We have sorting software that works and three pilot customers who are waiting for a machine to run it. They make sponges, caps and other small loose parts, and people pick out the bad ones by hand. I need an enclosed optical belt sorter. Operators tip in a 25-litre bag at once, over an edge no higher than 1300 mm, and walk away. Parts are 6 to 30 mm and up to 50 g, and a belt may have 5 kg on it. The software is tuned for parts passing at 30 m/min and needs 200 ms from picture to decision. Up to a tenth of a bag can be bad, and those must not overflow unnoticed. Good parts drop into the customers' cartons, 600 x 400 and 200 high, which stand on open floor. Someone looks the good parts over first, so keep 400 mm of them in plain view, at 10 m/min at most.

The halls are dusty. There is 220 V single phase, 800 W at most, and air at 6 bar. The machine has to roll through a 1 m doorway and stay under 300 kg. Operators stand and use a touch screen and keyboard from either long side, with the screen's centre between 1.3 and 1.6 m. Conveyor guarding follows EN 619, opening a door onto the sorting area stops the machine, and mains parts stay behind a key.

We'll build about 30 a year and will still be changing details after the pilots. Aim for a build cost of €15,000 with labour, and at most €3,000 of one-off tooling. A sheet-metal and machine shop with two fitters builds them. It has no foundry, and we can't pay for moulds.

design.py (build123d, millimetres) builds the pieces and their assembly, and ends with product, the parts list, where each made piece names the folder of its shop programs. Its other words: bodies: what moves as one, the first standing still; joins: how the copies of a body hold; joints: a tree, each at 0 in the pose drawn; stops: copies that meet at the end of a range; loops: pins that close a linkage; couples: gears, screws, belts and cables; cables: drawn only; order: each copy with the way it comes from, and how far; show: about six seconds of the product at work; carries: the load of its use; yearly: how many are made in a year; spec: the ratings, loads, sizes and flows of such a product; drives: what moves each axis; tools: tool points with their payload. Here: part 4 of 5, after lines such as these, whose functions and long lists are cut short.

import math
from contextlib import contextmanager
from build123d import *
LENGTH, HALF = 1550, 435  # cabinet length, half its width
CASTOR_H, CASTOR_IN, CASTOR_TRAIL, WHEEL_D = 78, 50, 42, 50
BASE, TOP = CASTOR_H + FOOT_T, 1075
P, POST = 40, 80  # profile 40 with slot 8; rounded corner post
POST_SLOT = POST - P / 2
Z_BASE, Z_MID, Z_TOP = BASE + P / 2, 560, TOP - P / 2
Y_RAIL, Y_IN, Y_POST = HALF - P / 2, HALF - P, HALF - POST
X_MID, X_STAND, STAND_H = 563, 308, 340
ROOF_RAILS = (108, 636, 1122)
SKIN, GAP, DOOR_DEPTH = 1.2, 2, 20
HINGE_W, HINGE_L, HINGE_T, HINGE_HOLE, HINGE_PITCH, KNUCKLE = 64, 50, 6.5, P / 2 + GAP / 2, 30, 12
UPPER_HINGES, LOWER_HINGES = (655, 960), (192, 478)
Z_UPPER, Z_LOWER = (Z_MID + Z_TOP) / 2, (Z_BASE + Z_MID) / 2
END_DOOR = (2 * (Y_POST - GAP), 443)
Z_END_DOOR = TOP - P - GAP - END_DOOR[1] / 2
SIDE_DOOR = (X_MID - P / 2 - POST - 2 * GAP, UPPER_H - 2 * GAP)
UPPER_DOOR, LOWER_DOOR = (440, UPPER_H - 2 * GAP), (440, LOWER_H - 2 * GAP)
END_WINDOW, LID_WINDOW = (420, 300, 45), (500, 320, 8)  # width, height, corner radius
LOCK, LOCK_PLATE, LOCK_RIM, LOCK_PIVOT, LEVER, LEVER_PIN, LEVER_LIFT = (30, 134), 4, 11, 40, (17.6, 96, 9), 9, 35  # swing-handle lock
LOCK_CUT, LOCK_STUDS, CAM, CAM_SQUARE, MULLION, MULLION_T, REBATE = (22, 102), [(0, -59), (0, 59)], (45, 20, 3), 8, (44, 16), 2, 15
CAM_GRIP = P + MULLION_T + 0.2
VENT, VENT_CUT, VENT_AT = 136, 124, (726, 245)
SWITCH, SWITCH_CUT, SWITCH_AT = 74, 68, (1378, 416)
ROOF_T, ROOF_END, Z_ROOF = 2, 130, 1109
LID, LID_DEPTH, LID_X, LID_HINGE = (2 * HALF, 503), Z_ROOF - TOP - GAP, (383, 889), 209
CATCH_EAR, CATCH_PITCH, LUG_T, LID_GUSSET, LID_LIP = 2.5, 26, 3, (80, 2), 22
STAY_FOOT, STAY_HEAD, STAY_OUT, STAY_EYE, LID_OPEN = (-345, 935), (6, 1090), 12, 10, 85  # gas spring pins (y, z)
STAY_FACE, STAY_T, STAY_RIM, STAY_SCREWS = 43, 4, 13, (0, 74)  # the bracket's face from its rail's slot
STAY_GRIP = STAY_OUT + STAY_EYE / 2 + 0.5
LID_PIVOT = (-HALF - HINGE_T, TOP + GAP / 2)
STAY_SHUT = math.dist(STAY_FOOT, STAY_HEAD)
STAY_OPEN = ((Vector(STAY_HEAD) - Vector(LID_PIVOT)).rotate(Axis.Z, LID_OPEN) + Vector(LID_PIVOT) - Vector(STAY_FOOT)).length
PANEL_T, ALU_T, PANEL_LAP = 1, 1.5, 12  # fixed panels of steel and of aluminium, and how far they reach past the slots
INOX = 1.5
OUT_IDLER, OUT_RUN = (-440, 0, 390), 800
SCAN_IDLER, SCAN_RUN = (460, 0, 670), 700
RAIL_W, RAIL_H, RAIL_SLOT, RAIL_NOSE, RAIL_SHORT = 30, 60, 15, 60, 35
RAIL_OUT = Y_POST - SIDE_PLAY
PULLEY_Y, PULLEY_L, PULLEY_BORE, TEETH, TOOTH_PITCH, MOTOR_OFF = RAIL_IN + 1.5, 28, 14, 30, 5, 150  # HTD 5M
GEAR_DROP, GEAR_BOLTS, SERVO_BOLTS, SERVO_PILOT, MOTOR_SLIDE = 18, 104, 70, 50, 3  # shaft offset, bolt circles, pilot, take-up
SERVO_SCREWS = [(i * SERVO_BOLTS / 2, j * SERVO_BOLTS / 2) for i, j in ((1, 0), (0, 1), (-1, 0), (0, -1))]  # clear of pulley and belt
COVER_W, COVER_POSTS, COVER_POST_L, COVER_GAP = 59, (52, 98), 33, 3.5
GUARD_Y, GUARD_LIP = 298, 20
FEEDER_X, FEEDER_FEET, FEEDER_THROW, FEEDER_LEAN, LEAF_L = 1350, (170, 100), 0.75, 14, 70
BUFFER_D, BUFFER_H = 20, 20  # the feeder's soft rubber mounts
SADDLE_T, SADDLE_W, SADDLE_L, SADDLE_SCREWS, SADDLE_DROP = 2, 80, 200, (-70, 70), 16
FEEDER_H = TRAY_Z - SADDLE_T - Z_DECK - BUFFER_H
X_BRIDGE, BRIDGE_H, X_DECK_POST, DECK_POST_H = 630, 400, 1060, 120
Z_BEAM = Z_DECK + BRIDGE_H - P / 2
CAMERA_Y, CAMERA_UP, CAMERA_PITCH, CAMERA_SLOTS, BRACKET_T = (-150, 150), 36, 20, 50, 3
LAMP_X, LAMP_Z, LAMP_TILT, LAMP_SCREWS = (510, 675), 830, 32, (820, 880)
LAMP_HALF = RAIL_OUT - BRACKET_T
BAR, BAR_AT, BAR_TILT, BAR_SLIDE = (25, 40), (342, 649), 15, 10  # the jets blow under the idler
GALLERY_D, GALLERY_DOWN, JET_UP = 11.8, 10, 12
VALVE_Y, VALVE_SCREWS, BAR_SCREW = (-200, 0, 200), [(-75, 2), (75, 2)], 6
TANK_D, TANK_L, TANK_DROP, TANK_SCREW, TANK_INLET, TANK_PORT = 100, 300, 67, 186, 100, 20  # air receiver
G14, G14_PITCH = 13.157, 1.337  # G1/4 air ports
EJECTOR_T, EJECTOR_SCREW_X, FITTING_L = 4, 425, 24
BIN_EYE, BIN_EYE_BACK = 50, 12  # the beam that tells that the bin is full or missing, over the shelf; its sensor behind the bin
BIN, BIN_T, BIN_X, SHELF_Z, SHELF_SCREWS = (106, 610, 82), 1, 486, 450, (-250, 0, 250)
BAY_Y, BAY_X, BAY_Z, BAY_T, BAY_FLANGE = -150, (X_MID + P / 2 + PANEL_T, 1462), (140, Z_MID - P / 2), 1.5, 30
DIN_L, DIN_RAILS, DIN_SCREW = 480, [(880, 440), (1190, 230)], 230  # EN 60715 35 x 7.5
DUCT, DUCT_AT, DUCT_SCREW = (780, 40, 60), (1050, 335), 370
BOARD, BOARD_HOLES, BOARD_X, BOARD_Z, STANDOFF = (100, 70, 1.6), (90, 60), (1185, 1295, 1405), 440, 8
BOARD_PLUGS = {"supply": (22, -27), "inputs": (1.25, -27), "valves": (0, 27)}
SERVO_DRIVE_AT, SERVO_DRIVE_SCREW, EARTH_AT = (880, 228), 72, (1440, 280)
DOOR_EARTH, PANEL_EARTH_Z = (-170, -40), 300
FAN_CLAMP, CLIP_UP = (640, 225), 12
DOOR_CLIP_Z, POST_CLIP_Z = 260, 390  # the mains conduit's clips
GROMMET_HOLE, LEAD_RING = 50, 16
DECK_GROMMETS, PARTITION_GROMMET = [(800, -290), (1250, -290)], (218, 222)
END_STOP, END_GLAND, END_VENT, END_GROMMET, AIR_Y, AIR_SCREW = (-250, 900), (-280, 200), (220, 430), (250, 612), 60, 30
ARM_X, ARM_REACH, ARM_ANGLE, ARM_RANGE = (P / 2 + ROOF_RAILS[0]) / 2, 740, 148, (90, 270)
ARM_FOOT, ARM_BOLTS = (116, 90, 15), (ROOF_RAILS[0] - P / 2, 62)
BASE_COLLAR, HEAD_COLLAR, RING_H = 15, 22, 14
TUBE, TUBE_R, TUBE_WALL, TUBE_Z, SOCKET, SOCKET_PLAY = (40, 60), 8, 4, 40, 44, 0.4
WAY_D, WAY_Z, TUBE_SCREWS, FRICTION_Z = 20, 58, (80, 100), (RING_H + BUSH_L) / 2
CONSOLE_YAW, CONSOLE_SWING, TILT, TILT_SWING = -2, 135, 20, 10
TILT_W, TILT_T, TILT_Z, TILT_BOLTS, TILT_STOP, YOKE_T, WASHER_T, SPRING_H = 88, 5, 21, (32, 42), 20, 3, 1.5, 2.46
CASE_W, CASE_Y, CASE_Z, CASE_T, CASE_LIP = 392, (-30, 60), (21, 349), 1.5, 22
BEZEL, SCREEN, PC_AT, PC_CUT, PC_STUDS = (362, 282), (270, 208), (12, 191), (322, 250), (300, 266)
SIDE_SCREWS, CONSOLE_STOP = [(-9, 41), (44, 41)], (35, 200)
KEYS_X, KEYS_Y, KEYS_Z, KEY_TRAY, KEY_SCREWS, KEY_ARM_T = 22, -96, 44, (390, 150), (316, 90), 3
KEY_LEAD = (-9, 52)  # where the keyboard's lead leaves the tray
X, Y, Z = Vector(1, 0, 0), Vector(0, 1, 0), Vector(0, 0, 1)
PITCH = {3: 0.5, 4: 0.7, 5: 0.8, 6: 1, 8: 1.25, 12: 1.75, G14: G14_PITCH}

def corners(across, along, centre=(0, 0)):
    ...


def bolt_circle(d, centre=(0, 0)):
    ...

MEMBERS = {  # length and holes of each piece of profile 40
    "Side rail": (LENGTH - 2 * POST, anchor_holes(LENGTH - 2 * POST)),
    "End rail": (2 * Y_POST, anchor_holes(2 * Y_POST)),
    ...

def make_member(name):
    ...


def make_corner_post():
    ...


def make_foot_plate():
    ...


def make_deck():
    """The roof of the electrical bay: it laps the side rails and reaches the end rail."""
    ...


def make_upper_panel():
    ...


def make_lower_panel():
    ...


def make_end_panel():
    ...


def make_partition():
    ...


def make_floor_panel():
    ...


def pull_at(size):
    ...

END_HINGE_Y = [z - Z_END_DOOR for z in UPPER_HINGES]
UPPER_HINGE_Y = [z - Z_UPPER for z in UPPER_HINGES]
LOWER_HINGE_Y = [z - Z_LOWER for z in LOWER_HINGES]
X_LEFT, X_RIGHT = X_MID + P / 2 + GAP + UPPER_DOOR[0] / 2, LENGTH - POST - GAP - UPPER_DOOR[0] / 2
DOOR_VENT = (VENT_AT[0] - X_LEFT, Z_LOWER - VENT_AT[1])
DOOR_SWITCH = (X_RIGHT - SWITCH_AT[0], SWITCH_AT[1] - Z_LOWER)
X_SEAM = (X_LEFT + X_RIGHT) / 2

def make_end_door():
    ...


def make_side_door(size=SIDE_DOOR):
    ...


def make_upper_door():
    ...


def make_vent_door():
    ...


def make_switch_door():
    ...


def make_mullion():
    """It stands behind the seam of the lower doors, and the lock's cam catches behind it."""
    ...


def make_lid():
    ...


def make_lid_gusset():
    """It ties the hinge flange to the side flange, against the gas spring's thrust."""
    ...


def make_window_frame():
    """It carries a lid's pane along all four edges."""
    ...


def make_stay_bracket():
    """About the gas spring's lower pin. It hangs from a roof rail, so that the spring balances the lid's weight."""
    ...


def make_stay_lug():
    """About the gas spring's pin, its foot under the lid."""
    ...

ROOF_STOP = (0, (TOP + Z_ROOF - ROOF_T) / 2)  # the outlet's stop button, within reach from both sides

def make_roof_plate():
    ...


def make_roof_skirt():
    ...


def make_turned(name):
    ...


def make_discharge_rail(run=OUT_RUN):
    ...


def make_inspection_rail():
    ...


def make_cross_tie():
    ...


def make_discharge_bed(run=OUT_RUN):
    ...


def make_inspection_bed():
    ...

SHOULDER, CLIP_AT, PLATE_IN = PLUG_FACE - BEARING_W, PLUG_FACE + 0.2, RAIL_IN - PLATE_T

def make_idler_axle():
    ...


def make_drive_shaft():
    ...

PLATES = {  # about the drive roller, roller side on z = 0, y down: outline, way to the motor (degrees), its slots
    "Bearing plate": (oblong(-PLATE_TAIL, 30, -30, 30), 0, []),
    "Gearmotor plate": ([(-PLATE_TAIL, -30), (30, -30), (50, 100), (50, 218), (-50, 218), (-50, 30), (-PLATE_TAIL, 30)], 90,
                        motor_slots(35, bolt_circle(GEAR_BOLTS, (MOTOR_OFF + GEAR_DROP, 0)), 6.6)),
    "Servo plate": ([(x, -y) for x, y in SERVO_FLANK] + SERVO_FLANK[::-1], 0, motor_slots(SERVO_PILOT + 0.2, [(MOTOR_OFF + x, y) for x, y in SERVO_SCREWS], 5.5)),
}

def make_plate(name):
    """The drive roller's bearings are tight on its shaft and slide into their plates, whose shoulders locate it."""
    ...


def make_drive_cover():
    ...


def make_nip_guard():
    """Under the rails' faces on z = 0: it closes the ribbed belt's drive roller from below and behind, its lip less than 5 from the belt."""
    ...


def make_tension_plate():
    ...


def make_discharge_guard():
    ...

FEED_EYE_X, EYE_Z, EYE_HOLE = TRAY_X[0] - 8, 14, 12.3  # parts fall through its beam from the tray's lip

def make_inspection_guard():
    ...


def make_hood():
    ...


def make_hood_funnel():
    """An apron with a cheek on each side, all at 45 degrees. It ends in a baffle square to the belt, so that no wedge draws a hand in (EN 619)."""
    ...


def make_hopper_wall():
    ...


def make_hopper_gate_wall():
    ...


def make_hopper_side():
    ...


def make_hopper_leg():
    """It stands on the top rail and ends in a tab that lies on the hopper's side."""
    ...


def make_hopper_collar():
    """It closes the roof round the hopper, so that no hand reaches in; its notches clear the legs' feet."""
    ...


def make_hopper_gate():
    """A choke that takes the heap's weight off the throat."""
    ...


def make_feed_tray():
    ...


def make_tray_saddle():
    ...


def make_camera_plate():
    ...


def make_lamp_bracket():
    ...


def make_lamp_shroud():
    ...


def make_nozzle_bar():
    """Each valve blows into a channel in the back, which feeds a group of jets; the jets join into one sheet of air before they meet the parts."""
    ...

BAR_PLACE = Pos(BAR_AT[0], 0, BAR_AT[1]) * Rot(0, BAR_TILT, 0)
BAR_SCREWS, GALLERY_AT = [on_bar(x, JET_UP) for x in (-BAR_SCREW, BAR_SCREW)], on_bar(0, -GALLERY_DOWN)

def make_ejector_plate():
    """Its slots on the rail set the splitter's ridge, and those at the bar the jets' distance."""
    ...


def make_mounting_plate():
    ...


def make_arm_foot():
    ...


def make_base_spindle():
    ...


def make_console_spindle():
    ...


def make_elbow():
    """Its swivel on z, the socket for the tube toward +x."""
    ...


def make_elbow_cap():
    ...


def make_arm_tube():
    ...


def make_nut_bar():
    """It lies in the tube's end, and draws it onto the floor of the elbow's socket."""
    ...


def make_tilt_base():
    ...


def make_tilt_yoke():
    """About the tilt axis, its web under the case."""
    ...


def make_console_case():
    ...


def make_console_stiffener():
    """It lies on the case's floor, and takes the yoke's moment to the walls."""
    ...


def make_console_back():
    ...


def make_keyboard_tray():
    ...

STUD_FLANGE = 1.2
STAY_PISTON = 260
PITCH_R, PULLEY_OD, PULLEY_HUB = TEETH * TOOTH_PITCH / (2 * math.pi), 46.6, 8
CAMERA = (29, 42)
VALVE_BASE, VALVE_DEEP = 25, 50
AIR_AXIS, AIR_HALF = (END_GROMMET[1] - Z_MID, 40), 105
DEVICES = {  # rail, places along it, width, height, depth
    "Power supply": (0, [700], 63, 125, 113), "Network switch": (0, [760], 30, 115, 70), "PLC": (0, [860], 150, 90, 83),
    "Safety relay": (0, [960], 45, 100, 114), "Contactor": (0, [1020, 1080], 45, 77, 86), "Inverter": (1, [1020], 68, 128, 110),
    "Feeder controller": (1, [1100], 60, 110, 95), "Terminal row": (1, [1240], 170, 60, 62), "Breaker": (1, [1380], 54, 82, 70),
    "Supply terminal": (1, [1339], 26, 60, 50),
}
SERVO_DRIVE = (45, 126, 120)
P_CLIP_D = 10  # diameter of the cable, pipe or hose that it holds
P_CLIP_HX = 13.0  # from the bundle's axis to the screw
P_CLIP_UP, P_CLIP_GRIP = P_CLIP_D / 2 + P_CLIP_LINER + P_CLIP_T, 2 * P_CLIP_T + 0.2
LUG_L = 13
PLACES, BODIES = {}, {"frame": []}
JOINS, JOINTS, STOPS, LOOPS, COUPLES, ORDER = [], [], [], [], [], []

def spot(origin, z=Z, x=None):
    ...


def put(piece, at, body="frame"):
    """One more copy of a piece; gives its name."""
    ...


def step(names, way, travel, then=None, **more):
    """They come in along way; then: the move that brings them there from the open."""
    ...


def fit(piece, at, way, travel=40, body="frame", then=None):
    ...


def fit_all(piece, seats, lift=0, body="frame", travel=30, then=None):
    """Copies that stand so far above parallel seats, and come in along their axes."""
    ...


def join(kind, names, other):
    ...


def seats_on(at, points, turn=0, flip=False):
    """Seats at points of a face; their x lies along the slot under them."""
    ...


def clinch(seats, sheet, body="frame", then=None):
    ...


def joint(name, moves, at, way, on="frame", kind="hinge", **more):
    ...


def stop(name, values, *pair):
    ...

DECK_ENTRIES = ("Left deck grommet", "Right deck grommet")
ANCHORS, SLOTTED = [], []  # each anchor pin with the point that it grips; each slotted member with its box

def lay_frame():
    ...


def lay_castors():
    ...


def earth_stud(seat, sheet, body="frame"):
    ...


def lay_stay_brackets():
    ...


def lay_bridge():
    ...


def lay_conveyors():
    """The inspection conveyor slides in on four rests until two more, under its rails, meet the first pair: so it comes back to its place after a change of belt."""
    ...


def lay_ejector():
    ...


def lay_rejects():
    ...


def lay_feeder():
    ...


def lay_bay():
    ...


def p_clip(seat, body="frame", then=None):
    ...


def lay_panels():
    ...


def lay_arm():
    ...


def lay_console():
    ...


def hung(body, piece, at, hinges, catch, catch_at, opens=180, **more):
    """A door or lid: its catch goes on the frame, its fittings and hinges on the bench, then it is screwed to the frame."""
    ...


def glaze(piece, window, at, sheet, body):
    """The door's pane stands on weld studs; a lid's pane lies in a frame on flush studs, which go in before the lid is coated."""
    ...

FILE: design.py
def lay_doors():
    doors = {  # piece, size, hinges, middle, the way from its hinges, the way in
        "end door": ("End door", END_DOOR, END_HINGE_Y, (0, 0, Z_END_DOOR), Y, X),
        "side door": ("Side door", SIDE_DOOR, UPPER_HINGE_Y, (POST + GAP + SIDE_DOOR[0] / 2, -HALF, Z_UPPER), X, Y),
        "upper left door": ("Upper door", UPPER_DOOR, UPPER_HINGE_Y, (X_LEFT, -HALF, Z_UPPER), X, Y),
        "upper right door": ("Upper door", UPPER_DOOR, UPPER_HINGE_Y, (X_RIGHT, -HALF, Z_UPPER), -X, Y),
        "vent door": ("Vent door", LOWER_DOOR, LOWER_HINGE_Y, (X_LEFT, -HALF, Z_LOWER), X, Y),
        "switch door": ("Switch door", LOWER_DOOR, LOWER_HINGE_Y, (X_RIGHT, -HALF, Z_LOWER), -X, Y),
    }
    unlocked = {"lock lever": LEVER_LIFT, "lock": 90}
    locked = {"switch door": {"after": unlocked}, "vent door": {"after": unlocked | {"switch door": 90}}}
    for body, (piece, size, heights, middle, across, inward) in doors.items():
        at = spot(middle, inward, across)
        hinges = seats_on(at, [(-(size[0] + GAP) / 2, y) for y in heights], flip=True)
        with hung(body, piece, at, hinges, "Bay catch" if body in locked else "Door catch", CATCHES[body], **locked.get(body, {})) as sheet:
            if body == "end door":
                glaze("End window", END_WINDOW, at, sheet, body)
            if body in locked:
                earth_stud(at * Pos(*DOOR_EARTH, SKIN), sheet, body)
            else:
                join("snap", fit_all("Pull", seats_on(at, [pull_at(size)], flip=True), 0, body), sheet)
            if body == "vent door":
                join("glue", fit_all("Cable clamp", [spot((FAN_CLAMP[0], -HALF, FAN_CLAMP[1]), Y, X)], SKIN, body), sheet)
                vent = seats_on(at, [DOOR_VENT], flip=True)[0]
                join("snap", step([put("Vent grille", vent, body), put("Vent fan", vent, body)], -Y, 50)[:1], sheet)
            if body == "switch door":
                clip = at * Pos(DOOR_SWITCH[0] + P_CLIP_HX, DOOR_CLIP_Z - Z_LOWER, SKIN)
                join("weld", fit_all("Weld stud", [clip], 0, body), sheet)
                p_clip(clip * Pos(0, 0, STUD_FLANGE), body)
                fit_all("Flange nut", [clip], STUD_FLANGE + P_CLIP_GRIP, body)
                switch = spot((SWITCH_AT[0], -HALF, SWITCH_AT[1]), -Y, X)
                unit = step([put("Main switch", switch, body), put("Main switch handle", switch, "main switch")], -Y, 70)
                join("snap", unit[:1], sheet)
                case, spindle, lever = step([put("Lock case", LOCK_AT, body), put("Lock spindle", LOCK_AT, "lock"), put("Lock lever", LOCK_AT, "lock lever")], -Y, 60)
                fit_all("Flange nut", seats_on(at * Pos(*pull_at(size)), LOCK_STUDS), SKIN, body)
    joint("main switch", "main switch", switch.position, -Y, "switch door", range=[0, 90], holds_by=unit)
    stop("main switch", [0, 90], *unit)
    cam = LOCK_AT * Pos(0, 0, -CAM_GRIP - CAM[2])
    fit("Lock cam", cam, Y, 15, "lock")
    fit_all("Screw M5x10", [cam * Rot(180, 0, 0)], 0, "lock")
    joint("lock", "lock", LOCK_AT.position, -Y, "switch door", range=[0, 90], after={"lock lever": LEVER_LIFT}, holds_by=[lever, case])
    stop("lock", [0, 90], spindle, case)
    joint("lock lever", "lock lever", (LOCK_AT * Pos(0, 0, LEVER_PIN)).position, -X, "lock", range=[0, LEVER_LIFT], holds_by="hand")
    stop("lock lever", [0, LEVER_LIFT], lever, case)


def lay_lids():
    for k, (x, rail) in enumerate(zip(LID_X, ROOF_RAILS), 1):
        body, at = f"lid {k}", spot((x, 0, Z_ROOF), -Z, Y)
        foot, head = (spot((rail + STAY_FACE, *pin), X, Y) for pin in (STAY_FOOT, STAY_HEAD))
        hinges = [spot((x + end * LID_HINGE, -HALF, LID_PIVOT[1]), -Y, Z) for end in (-1, 1)]
        with hung(body, "Lid", at, hinges, "Lid catch", Pos(x, Y_RAIL, TOP), LID_OPEN) as sheet:
            lug = fit("Stay lug", head, -Z, body=body)
            nooks = [at * Pos(SKIN - HALF, end * (LID[1] / 2 - SKIN), 0) * Rot(0, 0, turn) for end, turn in ((-1, 0), (1, -90))]
            join("weld", [lug, *fit_all("Lid gusset", nooks, LID_DEPTH - LID_GUSSET[1], body)], sheet)  # spot welds, TIG
            clinch([head * Pos(0, 0, -LUG_T) * Rot(180, 0, 0)], lug, body)
            glaze("Lid window", LID_WINDOW, at, sheet, body)
        way = (head.position - foot.position).normalized()
        stay, piston, tube = spot(foot.position + X * STAY_OUT, X, way), f"stay rod {k}", f"stay tube {k}"
        below = X * 60 - Z * 80
        step([put("Stay bush", foot), put("Stay bush", head, body)], X, 14, below)
        unit = step([put("Gas spring rod", stay, piston), put("Gas spring tube", stay, tube)], X, 14, below)
        for seat, carrier in ((foot, "frame"), (head, body)):
            fit_all("Screw M5x25", [seat], STAY_GRIP, carrier, then=below)
        joint(piston, piston, stay.position, X)
        joint(tube, tube, stay.position + way * STAY_PISTON, way, piston, "slide", range=[0, STAY_OPEN - STAY_SHUT])
        LOOPS.append({"between": [tube, body], "at": list(stay.position + way * STAY_SHUT), "axis": list(X)})
        stop(body, [LID_OPEN], *unit)  # the gas spring's damped end of stroke


def slot_covers(point, along, out, start, end, fittings=()):
    """Strips that close a slot from start to end, between the fittings (middle, length) that sit on it."""
    edges = [start, *(middle + side * long / 2 for middle, long in sorted(fittings) for side in (-1, 1)), end]
    for a, b in zip(edges[::2], edges[1::2]):
        length = max(n for n in COVER_LENGTHS if n <= b - a)
        at = spot(Vector(point) + along * ((a + b - length) / 2), along, out.cross(along))
        join("snap", [fit(f"Slot cover {length}", at, out, 10)], holder(at.position + along * (length / 2) - out))


def holder(point):
    return next(name for name, plane, low, high in SLOTTED if all(a < v < b for a, v, b in zip(low, plane.to_local_coords(point), high)))


def lay_covers():
    upper, lower = ([(z, HINGE_L) for z in heights] for heights in (UPPER_HINGES, LOWER_HINGES))
    gusset = [(OUT_IDLER[2], RAIL_H)]
    for z in (Z_BASE, Z_MID, Z_TOP):
        slot_covers((0, -HALF, z), X, -Y, POST, LENGTH - POST, [(x + end * LID_HINGE, HINGE_L) for x in LID_X for end in (-1, 1) if z == Z_TOP])
    for z in (Z_BASE, Z_TOP):
        slot_covers((0, 0, z), Y, -X, -Y_POST, Y_POST)
    slot_covers((0, POST_SLOT - HALF, 0), Z, -X, BASE, TOP, upper + gusset)
    slot_covers((0, HALF - POST_SLOT, 0), Z, -X, BASE, TOP, gusset)
    slot_covers((POST_SLOT, -HALF, 0), Z, -Y, BASE, TOP, upper)
    slot_covers((LENGTH - POST_SLOT, -HALF, 0), Z, -Y, BASE, TOP, upper + lower)
    slot_covers((X_MID, -HALF, 0), Z, -Y, BASE + P, Z_MID - P / 2, lower)
    slot_covers((X_MID, -HALF, 0), Z, -Y, Z_MID + P / 2, TOP - P, upper)
    slot_covers((X_STAND, -Y_IN, 0), Z, -Y, BASE + P + 30, BASE + P + STAND_H)
    slot_covers((X_MID - P / 2, -Y_RAIL, 0), Z, -X, BASE + P + 30, Z_MID - P / 2 - 30)
    slot_covers((0, -Y_RAIL, BASE + P), X, Z, POST, X_MID - P / 2)
    slot_covers((P / 2, 0, BASE + P), Y, Z, -Y_POST, Y_POST)


COVER_LENGTHS = (37, 50, 69, 77, 90, 127, 210, 236, 255, 270, 310, 347, 368, 463, 540, 655, 710, 1390)
LAMPS = [spot((x, 0, LAMP_Z), Y, X) * Rot(0, 0, side * LAMP_TILT) for x, side in zip(LAMP_X, (-1, 1))]
VALVES = [BAR_PLACE * spot((-BAR[0] / 2, y, 0), -X, -Y) for y in VALVE_Y]
TANK = spot((ROOF_RAILS[0], 0, TOP - P), -Z, Y)
BIN_SENSOR = spot((BIN_X, BIN[1] / 2 + BIN_EYE_BACK + INOX, SHELF_Z + BIN_EYE), Y)
LOCK_AT = spot((X_RIGHT - pull_at(LOWER_DOOR)[0], -HALF, Z_LOWER + LOCK_PIVOT), -Y, X)
POST_CLIP = spot((LENGTH - POST_SLOT, -Y_IN, POST_CLIP_Z), Y, X)
CATCHES = {
    "end door": spot((P, HALF - POST_SLOT, 930), X, Z), "side door": spot((X_MID, -Y_IN, 970), Y, -Z),
    "upper left door": spot((X_SEAM - 50, -Y_IN, Z_TOP), Y, X), "upper right door": spot((X_SEAM + 45, -Y_IN, Z_TOP), Y, X),
    "vent door": spot((X_SEAM - 50, -Y_IN, Z_BASE), Y, -X), "switch door": spot((X_SEAM + 50, -Y_IN, Z_BASE), Y, -X),
}
EARTHS = {"Partition": spot((BAY_X[0], -300, PANEL_EARTH_Z), X, -Z), "End panel": spot((LENGTH, -320, PANEL_EARTH_Z), -X, -Z),
          "Lower panel": spot((EARTH_AT[0], HALF, PANEL_EARTH_Z), -Y, -Z)}
FRAME_EARTH = spot((LENGTH - P, -230, Z_BASE), -X, -Y)
ARM_CLAMP = spot((ROOF_RAILS[0], 16 - Y_IN, TOP - P), -Z, Y)
INNER_ELBOW = Pos(ARM_X, 0, Z_ROOF + ARM_FOOT[2] + BASE_COLLAR) * Rot(0, 0, ARM_ANGLE)
OUTER_ELBOW = INNER_ELBOW * Pos(ARM_REACH, 0, 2 * TUBE_Z - SOCKET_PLAY) * Rot(0, 180, 0)
HEAD = Pos(OUTER_ELBOW.position) * Rot(0, 0, CONSOLE_YAW)
LEVEL = HEAD * Pos(0, 0, HEAD_COLLAR + TILT_Z)
CONSOLE = LEVEL * Rot(-TILT, 0, 0)
PC = CONSOLE * Plane.XZ.offset(-CASE_Y[0]).location * Pos(*PC_AT)

for lay in (lay_frame, lay_castors, lay_stay_brackets, lay_bridge, lay_rejects, lay_conveyors, lay_feeder, lay_bay, lay_ejector,
            lay_arm, lay_console, lay_lids, lay_doors, lay_panels, lay_covers):
    lay()
JOINS.extend([pin, holder(point), "clamp"] for pin, point in ANCHORS)


# ---------------------------------------------------------------- cables and tubes

CABLES, PIERCED = [], {name: [] for name in (*DECK_ENTRIES, "Partition grommet")}
MAINS, SIGNAL, DATA, LOW = "black rubber", "grey plastic", "#207c8c plastic", "blue plastic"
EARTH, SAFETY, AIR = "yellow plastic", "orange plastic", "#3070d0 plastic"


def cable(d, finish, *route):
    """A lead through corner points, each bent to 3.3 diameters; a word names the body that carries the points after it."""
    body, marks = "frame", []
    for item in route:
        if isinstance(item, str):
            body = item
        else:
            marks.append((body, item.position if isinstance(item, Location) else Vector(item)))
    ways = [(b[1] - a[1]).normalized() for a, b in zip(marks, marks[1:])]
    through = [(*marks[0], ways[0])]
    for (body, point), come, go in zip(marks[1:], ways, ways[1:]):
        back = 3.3 * d * math.tan(math.radians(come.get_angle(go) / 2))
        through += [(body, point - come * back, come), (body, point + go * back, go)] if back > 0.5 else [(body, point, go)]
    through.append((*marks[-1], ways[-1]))
    CABLES.append({"d": d, "finish": finish, "through": [[body, list(point), list(way)] for body, point, way in through]})


def terminal(name, offset=0, copy=0):
    """(x, z) on the side of a device that faces the duct."""
    row, places, _, high, _ = DEVICES[name]
    return places[copy] + offset, DIN_RAILS[row][1] + (high / 2 if row else -high / 2)


def port(name, dx=0, dz=0):
    """A plug on a device's front, and the point where its lead turns."""
    row, places, _, _, deep = DEVICES[name]
    return front(places[0] + dx, DIN_RAILS[row][1] + dz, deep)


def front(x, z, deep):
    return (x, BAY_Y - deep, z), (x, BAY_Y - 175, z)


def riser(grommet, place, z, d):
    """A lead's way up through a deck grommet, at one of twelve places round it, or amid it."""
    offset = (X * LEAD_RING * (place is not None)).rotate(Axis.Z, 30 * (place or 0))
    PIERCED[DECK_ENTRIES[grommet]].append((offset, d))
    at = Vector(DECK_GROMMETS[grommet]) + offset
    return (at.X, at.Y, 525), (at.X, at.Y, z)


def past_partition(source, offset, d):
    """A lead's way from a plug, under the mounting plate, to its place in the partition's grommet."""
    PIERCED["Partition grommet"].append(((offset, 0), d))
    (x, turn, _), y = source[1], PARTITION_GROMMET[0] + offset
    return *source, (x, turn, 112), (x, y, 112), (700, y, PARTITION_GROMMET[1])


def lay_panel_wires():
    drive_top = SERVO_DRIVE_AT[1] + SERVO_DRIVE[1] / 2
    wires = [
        (MAINS, terminal("Breaker", -20), terminal("Power supply", -20)), (MAINS, terminal("Breaker"), terminal("Contactor", 20, 1)),
        (MAINS, terminal("Contactor", -20, 1), terminal("Contactor", 20)), (MAINS, terminal("Contactor"), terminal("Terminal row", -80)),
        (MAINS, terminal("Terminal row", -60), terminal("Inverter", 20)), (MAINS, terminal("Terminal row", -60), terminal("Feeder controller", 20)),
        (MAINS, terminal("Terminal row", -40), (SERVO_DRIVE_AT[0], drive_top)), (LOW, terminal("Power supply", 20), terminal("Terminal row")),
        (LOW, terminal("Terminal row", 20), terminal("PLC", -60)), (LOW, terminal("Terminal row", 20), terminal("Network switch")),
        (LOW, terminal("Terminal row", 40), terminal("Safety relay", -20)), (LOW, terminal("Safety relay"), terminal("Contactor", 0, 1)),
        (LOW, terminal("Safety relay"), terminal("Contactor", -20)), (SIGNAL, terminal("PLC", -40), (SERVO_DRIVE_AT[0], drive_top)),
        (SIGNAL, terminal("PLC", 40), terminal("Inverter", -20)), (SIGNAL, terminal("PLC", 60), terminal("Feeder controller")),
        (DATA, terminal("PLC", -20), terminal("Network switch")), (SIGNAL, terminal("PLC", 20), terminal("Safety relay", 20)),
        (MAINS, terminal("Supply terminal"), terminal("Breaker", 20)), (DATA, (SERVO_DRIVE_AT[0] + 20, drive_top), terminal("PLC")),
    ]
    for k, (finish, a, b) in enumerate(wires):
        y, z = BAY_Y - 14 - 6 * (k % 6), DUCT_AT[1] + 6 * (k // 6 - 1)
        cable(3, finish, (a[0], y, a[1]), (a[0], y, z), (b[0], y, z), (b[0], y, b[1]))
    top = STANDOFF - BAY_T + BOARD[2]
    for k, x in enumerate(BOARD_X):
        cable(4, LOW, *port("Terminal row", 11 * k, 8), *front(x + BOARD_PLUGS["supply"][0], BOARD_Z + BOARD_PLUGS["supply"][1], top)[::-1])
        cable(5, SIGNAL, *port("PLC", 60, -10 * k), *front(x + BOARD_PLUGS["inputs"][0], BOARD_Z + BOARD_PLUGS["inputs"][1], top)[::-1])
        lane, plug_at = -315 - 8 * k, VALVES[k] * Pos(0, JET_UP + 2, VALVE_DEEP)
        cable(6, SIGNAL, *front(x + BOARD_PLUGS["valves"][0], BOARD_Z + BOARD_PLUGS["valves"][1], top), *riser(1, 6 + k, 610, 6), (1150, lane, 598),
              (600, lane, 598), (480, lane, 608), (246 - 9 * k, lane, 608), plug_at * Pos(0, 0, 45 + 9 * k), plug_at)


def lay_field_cables():
    lane = -Y_IN + 18
    for k, y in enumerate(CAMERA_Y):
        lens, top, over = X_BRIDGE - P / 2 - BRACKET_T - CAMERA[0] / 2, Z_BEAM + CAMERA_UP + CAMERA[1] / 2, Z_BEAM + P / 2 + 8
        leads = ((6, DATA, port("Network switch", 0, -16 * k), 5 + k), (4, SIGNAL, port("PLC", -20, -10 * k), 7 + k))  # pictures, trigger
        for n, (d, finish, source, place) in enumerate(leads):
            x, run, along, plug = 738 + 14 * k + 7 * n, lane - 12 + 14 * k + 7 * n, X_BRIDGE - 4 + 14 * k + 7 * n, y + 7 - 14 * n
            cable(d, finish, *source, *riser(0, place, 618, d), (x, run, 618), (x, run, over), (along, run, over), (along, plug - 65, over),
                  (lens, plug - 55, over + 8), (lens, plug - 55, top + 36 - 12 * n), (lens, plug, top + 36 - 12 * n), (lens, plug, top))
    for k, lamp in enumerate(LAMPS):
        x, back = 720 + 7 * k, lamp * Pos(0, -12, 30 + 12 * k - LAMP_HALF)
        bend = (back * Pos(0, -45, 0)).position
        cable(4, LOW, *port("Terminal row", -33 - 11 * k, 8), *riser(0, 3 + k, 628, 4), (x, lane, 628), (x, lane, bend.Z), (x, bend.Y, bend.Z), bend, back)
    eye_x, eye_z = FEED_EYE_X, SCAN_IDLER[2] + RAIL_H / 2 + EYE_Z
    for k, side in enumerate((-1, 1)):
        cable(4, SIGNAL, *port("PLC", -40, -10 * k), *riser(1, (9, 4)[k], 622, 4), (eye_x, -side * lane, 622), (eye_x, -side * lane, eye_z), (eye_x, side * (GUARD_Y + INOX + 30), eye_z))
    servo_x = SCAN_IDLER[0] + SCAN_RUN + MOTOR_OFF + 44
    for k, (d, back) in enumerate(((7, 140), (6, 174))):
        y, x = PLATE_IN - back, 1490 - 10 * k
        cable(d, (MAINS, DATA)[k], *front(SERVO_DRIVE_AT[0], SERVO_DRIVE_AT[1] + 30 * k, SERVO_DRIVE[2]), *riser(1, k, 616, d), (x, -200, 616), (x, y, SCAN_IDLER[2]), (servo_x, y, SCAN_IDLER[2]))
    cable(6, MAINS, *port("Feeder controller"), *riser(1, 3, 632, 6), (FEEDER_X - 30, -120, 632), (FEEDER_X - 30, -35, 632))
    y, z = PARTITION_GROMMET
    cable(7, MAINS, *past_partition(port("Inverter", 0, -30), 0, 7), (OUT_IDLER[0] + OUT_RUN + 72, y, z))
    tail = BIN_SENSOR * Pos(0, 0, 55)
    cable(4, SIGNAL, *past_partition(port("PLC", -60), LEAD_RING, 4), (X_MID, y + LEAD_RING, z), (X_MID, tail.position.Y, z + 100), tail, BIN_SENSOR * Pos(0, 0, 30))
    cable(5, SAFETY, *port("Safety relay", 10, 20), *riser(1, 10, 612, 5), (1475, -330, 612), (1475, -330, END_STOP[1]), (1475, *END_STOP), (LENGTH + PANEL_T - 44, *END_STOP))
    held, rise, run = ARM_CLAMP.position - Z * (CLIP_UP + 5), ARM_X - 5, lane + 11  # to the outlet's stop button, beside the console's leads
    cable(4, SAFETY, *port("Safety relay", 10, -10), *riser(0, 0, 604, 4), (842, run, 604), (842, run, 1000), (260, run, 1000), held + X * 40, (rise, held.Y, held.Z),
          (rise, -250, 1000), (rise, ROOF_STOP[0], 1000), (rise, *ROOF_STOP), (44, *ROOF_STOP))
    (y, z), out = END_GROMMET, LENGTH + PANEL_T + AIR_AXIS[1]
    cable(5, SIGNAL, *port("Safety relay", 10, 5), *riser(1, 11, 606, 5), (1500, -280, 600), (1500, y - 8, z + 10), (out, y - 8, z + 10), (out, y - 70, z + 45), (out, AIR_Y + 80, z + 45))
    cable(4, SIGNAL, *port("PLC", 20), *riser(1, 2, 600, 4), (1490, -240, 596), (1490, y, z + 14), (out, y, z + 14), (out, y - 60, z + 90), (out, AIR_Y + 22, z + 90), (out, AIR_Y + 22, z + 56))
    inlet, nook = TANK * Pos(TANK_INLET, TANK_D / 2 + TANK_PORT, TANK_DROP), ROOF_RAILS[0]
    cable(8, AIR, (out, AIR_Y + AIR_HALF, z), (out, y + 6, z), (1400, y + 6, z), (1250, 322, 604), (270, 322, 604), (nook, Y_RAIL, 620), (nook, Y_RAIL, 880),
          inlet * Pos(120, 50, 0), inlet * Pos(0, 50, 0), inlet)
    (x, z), turn = GALLERY_AT, Y_RAIL + 5
    for side in (-1, 1):
        cable(12, AIR, TANK * Pos(side * (TANK_L / 2 + TANK_PORT), 0, TANK_DROP), TANK * Pos(side * 300, 0, TANK_DROP), (nook, side * 380, 660), (x - 110, side * turn, z),
              (x, side * turn, z), (x, side * (RAIL_OUT + FITTING_L), z))


def lay_guard_chain():
    """The catches' contacts in series: upper doors, side door, end door, lids."""
    def lead(door, side):
        return [CATCHES[door] * Pos(8 * side, 34, CATCH_EAR + out) for out in (0, 20)]

    lane, z = 22.5 - Y_IN, TOP + 16
    cable(4, SAFETY, *port("Safety relay", -10, 20), *riser(0, 10, 612, 4), (830, lane, 612), (830, lane, 960), *lead("upper right door", 1)[::-1])
    cable(4, SAFETY, *lead("upper right door", -1), *lead("upper left door", 1)[::-1])
    cable(4, SAFETY, *lead("upper left door", -1), (X_MID - 34, lane, Z_TOP - 34), *lead("side door", -1)[::-1])
    cable(4, SAFETY, *lead("side door", 1), (200, lane, 962), (200, -300, 1025), (200, 341, 1025), *lead("end door", 1)[::-1])
    cable(4, SAFETY, *lead("end door", -1), (170, 370, 922), (170, 370, z), (LID_X[0] - 4, 370, z), (LID_X[0] - 4, Y_RAIL - 10, z))
    drop = [(Y_RAIL - 10, z), (378, z), (378, 1022)]
    cable(4, SAFETY, *[(LID_X[0] + 4, *at) for at in drop], *[(LID_X[1], *at) for at in drop[::-1]])

def lay_door_cables():
    """Leads cross to the lower doors in a loop that hangs beside the hinges."""
    right, left, skin = LENGTH - POST, X_MID + P / 2, -HALF + SKIN
    x, z = SWITCH_AT
    feed, _ = port("Supply terminal", -6, -8)
    cable(8, MAINS, (LENGTH + 30, *END_GLAND), (right - 20, *END_GLAND), (feed[0], END_GLAND[0], feed[2]), feed)
    (post_x, post_y, _), held = (POST_CLIP * Pos(-P_CLIP_HX, 0, P_CLIP_UP)).position, skin + STUD_FLANGE + P_CLIP_UP
    cable(P_CLIP_D, MAINS, *port("Supply terminal", 6, 6), (post_x - 100, -270, POST_CLIP_Z + 90), (post_x, post_y, POST_CLIP_Z + 90), (post_x, post_y, DOOR_CLIP_Z - 70),
          (right - 16, post_y, DOOR_CLIP_Z - 105), "switch door", (x, held, DOOR_CLIP_Z - 80), (x, held, z - 85), (x, 105 - HALF, z - 75), (x, 105 - HALF, z), (x, 60 - HALF, z))  # four cores in a flexible conduit
    x, z = FAN_CLAMP
    cable(4, LOW, *port("Terminal row", -55, 8), (left + 15, -370, 380), (left + 15, -370, 170), "vent door", (x, skin + CLIP_UP, 170), (x, skin + CLIP_UP, z + 40),
          (x, 82 - HALF, z + 100), (VENT_AT[0], -360, VENT_AT[1]), (VENT_AT[0], -HALF + 37, VENT_AT[1]))
    cable(3, EARTH, (LENGTH + 30, *END_GLAND), (right, *END_GLAND), *front(EARTH_AT[0] + LUG_L, EARTH_AT[1], 0.8)[::-1])
    cable(3, EARTH, *port("Terminal row", 77, 8), *front(EARTH_AT[0] + LUG_L, EARTH_AT[1], 0.8)[::-1])
    for k, seat in enumerate([FRAME_EARTH, *(seat * Pos(0, 0, STUD_FLANGE) for seat in EARTHS.values())]):
        past_plate = [(BAY_X[1] + 28, y, PANEL_EARTH_Z) for y in (-300, 330) if seat.position.Y > 0]
        cable(3, EARTH, *port("Terminal row", 44 - 11 * k, -6), *past_plate, seat * Pos(LUG_L, 0, 50), seat * Pos(LUG_L, 0, 0.8))
    for k, (body, x, z, post) in enumerate((("vent door", X_LEFT + DOOR_EARTH[0] + LUG_L, Z_LOWER - DOOR_EARTH[1], left + 14),
                                            ("switch door", X_RIGHT - DOOR_EARTH[0] - LUG_L, Z_LOWER + DOOR_EARTH[1], right - 10))):
        cable(3, EARTH, *port("Terminal row", 55 + 11 * k, -6), (post, -385, z), (post, -385, z - 110), body, (x, -400, z - 110), (x, -400, z), (x, skin + STUD_FLANGE + 0.8, z))


def lay_console_cables():
    """Supply, stop circuit and network run side by side through the hollow spindles and the tube."""
    under, (stop_y, stop_z) = PC_AT[1] - PC_CUT[1] / 2 + 1, CONSOLE_STOP
    leads = (
        (6, LOW, -1, port("Terminal row", -22, 8), None, [(0, 8, 42), (-60, -8, 42), (-60, -8, under)]),
        (4, SAFETY, 0, port("Safety relay", -10, 0), 11, [(6, 8, 42), (110, stop_y, 60), (110, stop_y, stop_z), (CASE_W / 2 - 44, stop_y, stop_z)]),
        (5, DATA, 1, port("Network switch", 0, 20), 9, [(0, -8, 42), (60, -8, 42), (60, -8, under)]),
    )
    for d, finish, side, source, place, end in leads:
        x, y, lane = 790 + 10 * side, 5.5 * side, -Y_IN + 12 + 6 * side
        foot, neck = (INNER_ELBOW * Pos(0, y, 0)).position, (end[0][0], 1.25 * end[0][1])
        held = ARM_CLAMP.position + (0, 3 * side, 4 - 5.5 * abs(side) - CLIP_UP)
        cable(d, finish, *source, *riser(0, place, 620, d), (x, lane, 620), (x, lane, 1008), (260, lane, 1008), held + X * 40, (foot.X, held.Y, held.Z),
              (foot.X, -250, 1008), (foot.X, foot.Y, 1008), (foot.X, foot.Y, 1040),
              "arm", INNER_ELBOW * Pos(0, y, WAY_Z + 3), INNER_ELBOW * Pos(150, y, WAY_Z), OUTER_ELBOW * Pos(150, y, WAY_Z), OUTER_ELBOW * Pos(0, y, WAY_Z + 3),
              OUTER_ELBOW * Pos(0, y, 28), "swivel head", HEAD * Pos(*neck, HEAD_COLLAR), LEVEL * Pos(*neck, 2), "console", *(CONSOLE * Pos(*at) for at in end))
    x, y = KEYS_X + KEY_LEAD[0], KEYS_Y + KEY_LEAD[1]
    cable(3, MAINS, "console", LEVEL * Pos(x, y, KEYS_Z + SKIN), LEVEL * Pos(x, y, 10), CONSOLE * Pos(8, -8, 4), CONSOLE * Pos(8, -8, under))


for lay in (lay_panel_wires, lay_field_cables, lay_guard_chain, lay_door_cables, lay_console_cables):
    lay()


# ---------------------------------------------------------------- what each piece is

WHITE, GREY, STEEL, ALU = "#e6e5de paint", "#c9c9c7 paint", "stainless steel", "aluminium"
MADE = [
    ("aluminium 6063-T6", ALU, [*MEMBERS, "Corner post", "Discharge rail", "Inspection rail", "Nozzle bar"]),
    ("aluminium 6061-T6", ALU, [*PLATES, "Cross tie", "Roller tube", "Idler plug", "Drive hub", "Roof spacer"]),
    ("aluminium 5052-H32", ALU, ["Deck", "Floor panel", "Camera plate", "Lamp bracket", "Ejector plate", "Nip guard", "Window frame", "Stay bracket", "Hopper collar"]),
    ("aluminium 5052-H32", "black paint", ["Lamp shroud"]), ("aluminium 5052-H32", WHITE, ["Upper panel"]),
    ("aluminium 6061-T6", GREY, ["Elbow"]), ("aluminium 6063-T6", GREY, ["Arm tube"]), ("aluminium 5052-H32", GREY, ["Elbow cap"]),
    ("steel DC01", WHITE, ["Lower panel", "End panel", "Partition", "End door", "Side door", "Upper door", "Vent door", "Switch door",
                           "Lid", "Lid gusset", "Stay lug", "Roof plate", "Roof skirt", "Drive cover", "Console case", "Console stiffener", "Console back"]),
    ("steel DC01", "black paint", ["Keyboard tray"]), ("galvanised steel DX51D", "zinc steel", ["Mounting plate", "Mullion"]),
    ("mild steel S235", "zinc steel", ["Foot plate", "Tension plate", "Nut bar"]),
    ("mild steel S235", GREY, ["Arm foot", "Base spindle", "Console spindle", "Tilt base", "Tilt yoke"]),
    ("stainless steel 303", STEEL, ["Idler axle", "Drive shaft", "Stay bush", "Tilt spacer", "Conveyor rest"]),
    ("stainless steel 304", STEEL, ["Discharge bed", "Inspection bed", "Discharge guard", "Inspection guard", "Hood", "Hood funnel", "Hopper wall", "Hopper gate wall",
                                    "Hopper side", "Hopper leg", "Hopper gate", "Feed tray", "Tray saddle", "Splitter chute", "Reject chute", "Bin shelf", "Reject bin",
                                    "Metering slide", "Tray beam", "Left keyboard bracket", "Right keyboard bracket", "Console handle"]),
    ("acetal (POM)", "#c9c9c7 plastic", ["Thrust ring"]), ("PC", "clear", ["End window", "Lid window"]), ("FR4", "green plastic", ["Valve board"]),
    ("PVC", "#b9bbbf plastic", [f"Slot cover {length}" for length in COVER_LENGTHS]),
]
STANDARD = {
    **{f"Screw {size}": f"ISO7380 {size}" for size in ("M3x8", "M5x6", "M5x10", "M5x20", "M5x25", "M6x10", "M6x12", "M6x16", "M6x20", "M6x30", "M8x20", "M8x25")},
    "Screw M5x35": "ISO4762 M5x35", "Hinge screw": "ISO10642 M5x16", "Foot screw": "ISO10642 M8x25", "Tension screw": "ISO4762 M6x70", "Arm bolt": "ISO7380 M8x60",
    "Tilt bolt": "ISO4762 M8x110", "Tilt nut": "ISO7040 M8", "Pulley set screw with thread lock": "ISO4026 M5x8", "Feeder screw with thread lock": "ISO7380 M6x12",
    "Clinch nut": "CLINCH M5", "Stud": "STUD M4x12", "Slide stud": "STUD M5x12", "Board standoff": "STANDOFF M3x8",
    "Bearing inner ring": "BEARING 6002", "Bearing outer ring": "BEARING 6002",
}


def thread(d, start, way, length, male=False, pitch=None):
    return {"male": male, "d": d, "pitch": pitch or PITCH[d], "from": list(Vector(start)), "to": list(Vector(start) + way * length)}


def unit(bought, material, finish, grams, *threads, **more):
    return {"bought": bought, "material": material, "finish": finish, "grams": grams, **({"threads": threads} if threads else {}), **more}


CASTOR, HINGE = "levelling castor, wheel 50, height 78, stem M12, 250 kg", "profile hinge 64 x 50, die-cast zinc, steel pin"
GEARMOTOR, SERVO = "three-phase gear motor 220 V 60 W, 90 frame, spur gearbox 25:1", "AC servo motor 220 V 200 W, 17-bit encoder, planetary gearbox 5:1 with square flange 62"
FEEDER, GAS_SPRING = "electromagnetic linear vibratory feeder actuator 220 V 40 W, leaf spring guided", "gas spring with eyes 8/18, 8 mm pins, stroke 220, length 592, filled to 90 N"
FILTER_FAN, PANEL_PC, ISOLATOR = "filter fan 24 V 4 W, 120 mm, snap-in", "panel PC 24 V 45 W, 13 inch touch screen", "recessed rotary main switch, 2 poles, 230 V 20 A, with detent and terminal shrouds"
SWING_LOCK, P_CLIP = "swing-handle cabinet lock 30 x 134 with key cylinder, die-cast zinc", "P-clip 10 mm, band 12 wide, rubber-lined steel, M5"
BOUGHT = {
    "Hammer nut M5": unit("hammer nut for profile 40, slot 8, M5, steel", "mild steel", "zinc steel", 5.1, thread(5, (0, 0, 2.2), -Z, 7.2)),
    "Hammer nut M6": unit("hammer nut for profile 40, slot 8, M6, steel", "mild steel", "zinc steel", 4.6, thread(6, (0, 0, 2.2), -Z, 7.2)),
    "Rail nut": unit("hammer nut for profile 30, slot 8, M6, steel", "mild steel", "zinc steel", 3.1, thread(6, (0, 0, 1.6), -Z, 5.8)),
    "Slot nut": unit("T-slot nut for profile, slot 8, M8, steel", "mild steel", "zinc steel", 12, thread(8, (0, 0, 1.2), -Z, 7.6)),
    "Anchor barrel": unit("profile anchor clamp, slot 8: barrel with cone-point screw", "mild steel", "zinc steel", 14),
    "Anchor pin": unit("profile anchor clamp, slot 8: headed draw pin", "mild steel", "zinc steel", 20),
    "Gusset": unit("die-cast corner bracket 40 x 40 x 60", "aluminium A380", ALU, 55),
    "Castor stem": unit(CASTOR, "mild steel", "zinc steel", 190, thread(12, (0, 0, CASTOR_H), Z, 15, True)),
    "Castor body": unit(CASTOR, "aluminium A380", "#dedbcd paint", 300), "Castor wheel": unit(CASTOR, "PA6", "black plastic", 55),
    "Castor thumbwheel": unit(CASTOR, "PA6", "#b8242a plastic", 20), "Castor pad": unit(CASTOR, "mild steel", "black rubber", 80),
    "Hinge frame leaf": unit(HINGE, "zinc", "black paint", 70), "Hinge door leaf": unit(HINGE, "zinc", "black paint", 60),
    "Pull": unit("snap-in recessed pull 48 x 116", "ABS", "#c4c6c8 plastic", 20, inside="black plastic"),
    "Lock case": unit(SWING_LOCK, "zinc", "black paint", 190, *(thread(4, (x, y - LOCK_PIVOT), -Z, 8, True) for x, y in LOCK_STUDS)),
    "Lock spindle": unit(SWING_LOCK, "zinc", "black paint", 38, thread(5, (0, 0, 0.2 - CAM_GRIP - CAM[2]), Z, 12.8)),
    "Lock lever": unit(SWING_LOCK, "zinc", "black paint", 90),
    "Lock cam": unit("cabinet lock tongue 45, for square 8", "mild steel", "zinc steel", 23),
    "Wing nut": unit("wing nut M5, German form, span 26, stainless", "stainless steel 304", STEEL, 5, thread(5, (0, 0, 0), Z, 6.5)),
    "Vent grille": unit(FILTER_FAN, "ABS V0", "#d6d4c8 plastic", 50), "Vent fan": unit(FILTER_FAN, "PBT-GF30", "black plastic", 140),
    "Outlet grille": unit("outlet vent filter 136, snap-in", "ABS V0", "#d6d4c8 plastic", 50),
    "Main switch": unit(ISOLATOR, "PA6 V0", "#e0cdb8 plastic", 140), "Main switch handle": unit(ISOLATOR, "PA6 V0", "#c0202a plastic", 22),
    "Door catch": unit("magnetic door catch 40 N for profile 40, with two-channel safety contact 24 V", "PA6-GF30", "grey plastic", 60),
    "Bay catch": unit("magnetic door catch 40 N for profile 40", "PA6-GF30", "grey plastic", 50),
    "Lid catch": unit("magnetic lid catch 40 N for profile 40, with two-channel safety contact 24 V", "PA6-GF30", "grey plastic", 30),
    "Gas spring rod": unit(GAS_SPRING, "steel C45", "chrome", 125), "Gas spring tube": unit(GAS_SPRING, "mild steel S235", "black paint", 200),
    "Axle circlip": unit("shaft circlip DIN 471 15 x 1", "spring steel", "blackened steel", 0.7, flexible=True),
    "Spindle circlip": unit("shaft circlip DIN 471 40 x 1.75", "spring steel", "blackened steel", 6, flexible=True),
    "Discharge belt": unit("endless PVC conveyor belt 606 x 1757 x 1.8 with 17 cross ribs", "PVC", "#203a6e plastic", 2500, flexible=True),
    "Inspection belt": unit("seamless matt PU conveyor belt 606 x 1557 x 1.8", "TPU", "black rubber", 2000, flexible=True),
    "Timing belt": unit("timing belt round-tooth 5 mm, 15 wide, endless, 450 long, 90 teeth", "rubber", "black rubber", 23, flexible=True),
    **{f"Pulley bore {bore}": unit(f"timing pulley HTD 5M, 30 teeth, 15 mm belt, bore {bore}, keyway", "aluminium 6061", ALU, 94, thread(5, (0, bore / 2, PULLEY_HUB / 2), Y, 16.5 - bore / 2))
       for bore in (PULLEY_BORE, 15)},
    "Key": unit("parallel key DIN 6885 A 5 x 5 x 22", "steel C45", "steel", 4),
    "Gearmotor": unit(GEARMOTOR, "aluminium A380", "dark grey paint", 3700, *(thread(6, at, -Z, 14) for at in bolt_circle(GEAR_BOLTS, (GEAR_DROP, 0)))),
    "Gearmotor shaft": unit(GEARMOTOR, "steel C45", "steel", 140),
    "Servo": unit(SERVO, "aluminium A380", "black paint", 1900, *(thread(5, at, -Z, 12) for at in SERVO_SCREWS)),
    "Servo shaft": unit(SERVO, "steel C45", "steel", 135),
    "Cover post": unit("hexagon standoff M5 x 33, male and female", "mild steel", "zinc steel", 13, thread(5, (0, 0, 0), -Z, 8, True), thread(5, (0, 0, COVER_POST_L), -Z, 12)),
    "Rubber mount": unit("rubber buffer mount 20 x 20 M6, two tapped holes, 40 Shore A, about 40 N/mm", "rubber NR", "black rubber", 17, thread(6, (0, 0, 0), Z, 7.5), thread(6, (0, 0, BUFFER_H), -Z, 7.5)),
    "Feeder base": unit(FEEDER, "cast iron", "grey paint", 6200),
    "Feeder armature": unit(FEEDER, "aluminium 6061", ALU, 1200, *(thread(6, (x, side * SADDLE_W / 2, FEEDER_H + SADDLE_T - SADDLE_DROP), -Y * side, 13) for x in SADDLE_SCREWS for side in (-1, 1))),
    "Camera": unit("GigE colour camera, PoE 3 W, trigger input 24 V, C-mount lens 5 mm", "aluminium 6061", "black paint", 150, *(thread(3, (0, side * CAMERA_PITCH / 2), Z, 6.5) for side in (-1, 1))),
    "LED bar": unit("LED bar light 24 V 20 W, 702 long", "aluminium 6063", "black paint", 700, *(thread(6, (0, 0, side * LAMP_HALF), -Z * side, 12) for side in (-1, 1))),
    "Valve block": unit("ejector valve block, 8 fast solenoid valves 24 V 3 W, with NBR face seal", "aluminium 6061", "black paint", 520),
    "Air receiver": unit("air receiver 2 litres, 10 bar, with feet, drain cock and push-in ports for 8 and 12 mm tube", "aluminium 6061", ALU, 1100),
    "Belt brush": unit("antistatic strip brush 606 long, nylon bristles in a flat back", "PA6", "black plastic", 60),
    "Lamp shim": unit("shim ring DIN 988 6 x 12 x 1", "spring steel", "steel", 0.7),
    "Air fitting": unit("push-in fitting G1/4 for 12 mm tube, with seal", "brass", "nickel", 42, thread(G14, (0, 0, 0), -Z, 8, True)),
    "Light barrier": unit("through-beam photoelectric sensor M12, 24 V, sender or receiver", "brass", "nickel", 25, thread(12, (0, 0, 0), -Z, 10, True, 1)),
    "Bin sensor": unit("retro-reflective photoelectric sensor M12, 24 V, coaxial laser class 1", "brass", "nickel", 25, thread(12, (0, 0, 0), -Z, 10, True, 1)),
    "Reflector": unit("self-adhesive reflector 30 x 30", "acrylic", "white plastic", 1),
    "Sensor nut": unit("sensor nut M12 x 1", "brass", "nickel", 4, thread(12, (0, 0, 0), Z, 4, pitch=1)),
    "Cable gland": unit("cable gland M20 x 1.5", "PA6", "grey plastic", 10, thread(20, (0, 0, 0), -Z, 9, True, 1.5)),
    "Gland nut": unit("gland lock nut M20 x 1.5", "PA6", "grey plastic", 2, thread(20, (0, 0, 0), Z, 6, pitch=1.5)),
    **{name: unit("multi-cable membrane grommet IP54, hole 50, panel 5", "rubber EPDM", "black rubber", 10) for name in DECK_ENTRIES},
    "Partition grommet": unit("multi-cable membrane grommet IP54, hole 50, panel 1", "rubber EPDM", "black rubber", 8),
    "Panel grommet": unit("rubber grommet, hole 50, panel 1", "rubber EPDM", "black rubber", 4),
    "Console grommet": unit("rubber grommet, hole 34, panel 4.5", "rubber EPDM", "black rubber", 4),
    "Emergency stop": unit("emergency stop button 22 mm, 30 mm head, one-piece body, 2 NC, 24 V", "PA6", "red plastic", 35, thread(22, (0, 0, 0), -Z, 13, True, 1.5)),
    "Stop button nut": unit("fixing ring M22 x 1.5", "PA6", "grey plastic", 2, thread(22, (0, 0, 0), Z, 6, pitch=1.5)),
    "Air service unit": unit("air service unit G1/4: shut-off valve, filter regulator, gauge, pressure switch, dump valve 24 V", "aluminium A380", "grey paint", 900),
    "DIN rail": unit("DIN rail 35 x 7.5 x 480", "mild steel", "zinc steel", 170), "Wiring duct": unit("slotted wiring duct 40 x 60 x 780 with lid", "PVC", "grey plastic", 300),
    "Power supply": unit("DIN rail power supply 230 V to 24 V 240 W", "aluminium 5052", ALU, 1000),
    "Network switch": unit("5-port gigabit PoE network switch 24 V", "mild steel", "dark grey paint", 300),
    "PLC": unit("PLC 24 V, 100 kHz encoder counter with position compare, 32 transistor outputs, Ethernet", "PC-ABS V0", "dark grey plastic", 600),
    "Safety relay": unit("two-channel safety relay 24 V, manual reset", "PA6 V0", "yellow plastic", 300),
    "Contactor": unit("contactor 230 V 9 A, coil 24 V with diode", "PA6 V0", "grey plastic", 350),
    "Inverter": unit("frequency inverter 230 V 200 W", "PC-ABS V0", "dark grey plastic", 700),
    "Feeder controller": unit("vibratory feeder controller 230 V 1.5 A", "PC-ABS V0", "grey plastic", 400),
    "Terminal row": unit("row of DIN terminal blocks 2.5 mm2, with fuse and earth terminals", "PA6 V0", "grey plastic", 350),
    "Supply terminal": unit("shrouded DIN supply terminal block, 5 poles, 230 V, 2.5 mm2", "PA6 V0", "yellow plastic", 60),
    "Breaker": unit("earth-leakage circuit breaker 230 V C10 30 mA", "PA6 V0", "white plastic", 250),
    "Servo drive": unit("servo drive 230 V 200 W, 1.6 A, 5 A peak, with encoder output", "PC-ABS V0", "black plastic", 800),
    "Weld stud": unit("weld stud M4 x 12, ISO 13918 PT, steel 4.8, copper plated", "mild steel S235", "copper plated steel", 1.1, thread(4, (0, 0, 2), Z, 10, True)),
    "Cable clamp": unit("self-adhesive cable clamp 28 x 28 with tie", "PA6", "white plastic", 4),
    "P-clip band": unit(P_CLIP, "zinc steel", "zinc steel", 5.4), "P-clip liner": unit(P_CLIP, "rubber", "black rubber", 1.1, flexible=True),
    "Earth lug": unit("ring terminal M4, 2.5 mm2", "copper", "tin", 1),
    "Frame earth lug": unit("ring terminal M5, 2.5 mm2, toothed", "copper", "tin", 1.8),
    "Flange nut": unit("flange nut M4, class 8, zinc plated", "mild steel", "zinc steel", 1.4, thread(4, (0, 0, 0), Z, 4.6)),
    "Friction screw": unit("set screw M8 x 16 with nylon tip", "steel C45", "blackened steel", 4.5, thread(8, (0, 0, 0), -Z, 14, True)),
    "Guard bolt": unit("hexagon flange bolt DIN 6921 M6 x 10, copper plated", "mild steel", "copper plated steel", 6.5, thread(6, (0, 0, 0), -Z, 10, True)),
    "Stop pin": unit("hardened dowel pin 10 m6 x 28, steel, ISO 8734", "bearing steel 100Cr6", "steel", 17),
    "Swivel bush": unit("wrapped plain bush ISO 3547 40 x 44 x 12, PTFE-lined", "phosphor bronze", "tin", 24),
    "Friction washer": unit("fabric-phenolic friction washer 8.4 x 24 x 1.5", "bakelite", "dark grey plastic", 0.8),
    "Spring washer": unit("conical spring washer DIN 6796 M8, 8.4 x 18 x 2, free height 2.6, set to 2.7 kN", "spring steel", "zinc steel", 3.1),
    "Shim ring": unit("shim ring DIN 988 40 x 50 x 1", "spring steel", "steel", 5.5),
    "Tilt stop screw": unit("shoulder screw 6 x 5, M5", "steel C45", "zinc steel", 5, thread(5, (0, 0, 0), -Z, 6, True)),
    "Panel PC": unit(PANEL_PC, "aluminium A380", "#77777d paint", 3200, *(thread(4, at, -Z, 10, True) for at in corners(*PC_STUDS))),
    "Screen": unit(PANEL_PC, "glass", "#2c3036 plastic", 280), "Power key": unit(PANEL_PC, "ABS", "#e0602c plastic", 1),
    "Keyboard": unit("industrial USB keyboard with four M5 inserts", "ABS", "black plastic", 600, *(thread(5, at, Z, 9) for at in corners(*KEY_SCREWS, (-KEYS_X, 0)))),
}
PIECES = {name: {"folder": name.lower().replace(" ", "_"), "material": material, "finish": finish, **({"flexible": True} if material == "PVC" else {})}
          for material, finish, names in MADE for name in names}
PIECES |= {name: {"bought": size, **({"finish": "zinc steel"} if size.startswith("ISO") else {})} for name, size in STANDARD.items()}
PIECES |= {"Lid stud": {"bought": STANDARD["Stud"], "finish": WHITE}} | BOUGHT


def copies(name, piece):
    return [place * piece for place in PLACES[name]]


if __name__ == "__main__":
    assembly = Compound(children=[
        *copies("Side rail", make_member("Side rail")),  # Side rail
        *copies("End rail", make_member("End rail")),  # End rail
        *copies("Cross rail", make_member("Cross rail")),  # Cross rail
        *copies("Lower post", make_member("Lower post")),  # Lower post
        *copies("Upper post", make_member("Upper post")),  # Upper post
        *copies("Stand post", make_member("Stand post")),  # Stand post
        *copies("Bridge post", make_member("Bridge post")),  # Bridge post
        *copies("Deck post", make_member("Deck post")),  # Deck post
        *copies("Corner post", make_corner_post()),  # Corner post
        *copies("Discharge rail", make_discharge_rail()),  # Discharge rail
        *copies("Inspection rail", make_inspection_rail()),  # Inspection rail
        *copies("Nozzle bar", make_nozzle_bar()),  # Nozzle bar
        *copies("Bearing plate", make_plate("Bearing plate")),  # Bearing plate
        *copies("Gearmotor plate", make_plate("Gearmotor plate")),  # Gearmotor plate
        *copies("Servo plate", make_plate("Servo plate")),  # Servo plate
        *copies("Cross tie", make_cross_tie()),  # Cross tie
        *copies("Roller tube", make_turned("Roller tube")),  # Roller tube
        *copies("Idler plug", make_turned("Idler plug")),  # Idler plug
        *copies("Drive hub", make_turned("Drive hub")),  # Drive hub
        *copies("Roof spacer", make_turned("Roof spacer")),  # Roof spacer
        *copies("Deck", make_deck()),  # Deck
        *copies("Floor panel", make_floor_panel()),  # Floor panel
        *copies("Camera plate", make_camera_plate()),  # Camera plate
        *copies("Lamp bracket", make_lamp_bracket()),  # Lamp bracket
        *copies("Ejector plate", make_ejector_plate()),  # Ejector plate
        *copies("Nip guard", make_nip_guard()),  # Nip guard
        *copies("Hopper collar", make_hopper_collar()),  # Hopper collar
        *copies("Window frame", make_window_frame()),  # Window frame
        *copies("Stay bracket", make_stay_bracket()),  # Stay bracket
        *copies("Lamp shroud", make_lamp_shroud()),  # Lamp shroud
        *copies("Elbow", make_elbow()),  # Elbow
        *copies("Arm tube", make_arm_tube()),  # Arm tube
        *copies("Elbow cap", make_elbow_cap()),  # Elbow cap
        *copies("Upper panel", make_upper_panel()),  # Upper panel
        *copies("Lower panel", make_lower_panel()),  # Lower panel
        *copies("End panel", make_end_panel()),  # End panel
        *copies("Partition", make_partition()),  # Partition
        *copies("End door", make_end_door()),  # End door
        *copies("Side door", make_side_door()),  # Side door
        *copies("Upper door", make_upper_door()),  # Upper door
        *copies("Vent door", make_vent_door()),  # Vent door
        *copies("Switch door", make_switch_door()),  # Switch door
        *copies("Lid", make_lid()),  # Lid
        *copies("Lid gusset", make_lid_gusset()),  # Lid gusset
        *copies("Stay lug", make_stay_lug()),  # Stay lug
        *copies("Roof plate", make_roof_plate()),  # Roof plate
        *copies("Roof skirt", make_roof_skirt()),  # Roof skirt
        *copies("Drive cover", make_drive_cover()),  # Drive cover
        *copies("Console case", make_console_case()),  # Console case
        *copies("Console stiffener", make_console_stiffener()),  # Console stiffener
        *copies("Console back", make_console_back()),  # Console back
        *copies("Keyboard tray", make_keyboard_tray()),  # Keyboard tray
        *copies("Mounting plate", make_mounting_plate()),  # Mounting plate
        *copies("Mullion", make_mullion()),  # Mullion
        *copies("Foot plate", make_foot_plate()),  # Foot plate
        *copies("Tension plate", make_tension_plate()),  # Tension plate
        *copies("Nut bar", make_nut_bar()),  # Nut bar
        *copies("Arm foot", make_arm_foot()),  # Arm foot
        *copies("Base spindle", make_base_spindle()),  # Base spindle
        *copies("Console spindle", make_console_spindle()),  # Console spindle
        *copies("Tilt base", make_tilt_base()),  # Tilt base
        *copies("Tilt yoke", make_tilt_yoke()),  # Tilt yoke
        *copies("Idler axle", make_idler_axle()),  # Idler axle
        *copies("Drive shaft", make_drive_shaft()),  # Drive shaft
        *copies("Stay bush", make_turned("Stay bush")),  # Stay bush
        *copies("Tilt spacer", make_turned("Tilt spacer")),  # Tilt spacer
        *copies("Conveyor rest", make_turned("Conveyor rest")),  # Conveyor rest
        *copies("Discharge bed", make_discharge_bed()),  # Discharge bed
        *copies("Inspection bed", make_inspection_bed()),  # Inspection bed
        *copies("Discharge guard", make_discharge_guard()),  # Discharge guard
        *copies("Inspection guard", make_inspection_guard()),  # Inspection guard
        *copies("Hood", make_hood()),  # Hood
        *copies("Hood funnel", make_hood_funnel()),  # Hood funnel
        *copies("Hopper wall", make_hopper_wall()),  # Hopper wall
        *copies("Hopper gate wall", make_hopper_gate_wall()),  # Hopper gate wall
        *copies("Hopper side", make_hopper_side()),  # Hopper side
        *copies("Hopper leg", make_hopper_leg()),  # Hopper leg
        *copies("Hopper gate", make_hopper_gate()),  # Hopper gate
        *copies("Feed tray", make_feed_tray()),  # Feed tray
        *copies("Tray saddle", make_tray_saddle()),  # Tray saddle
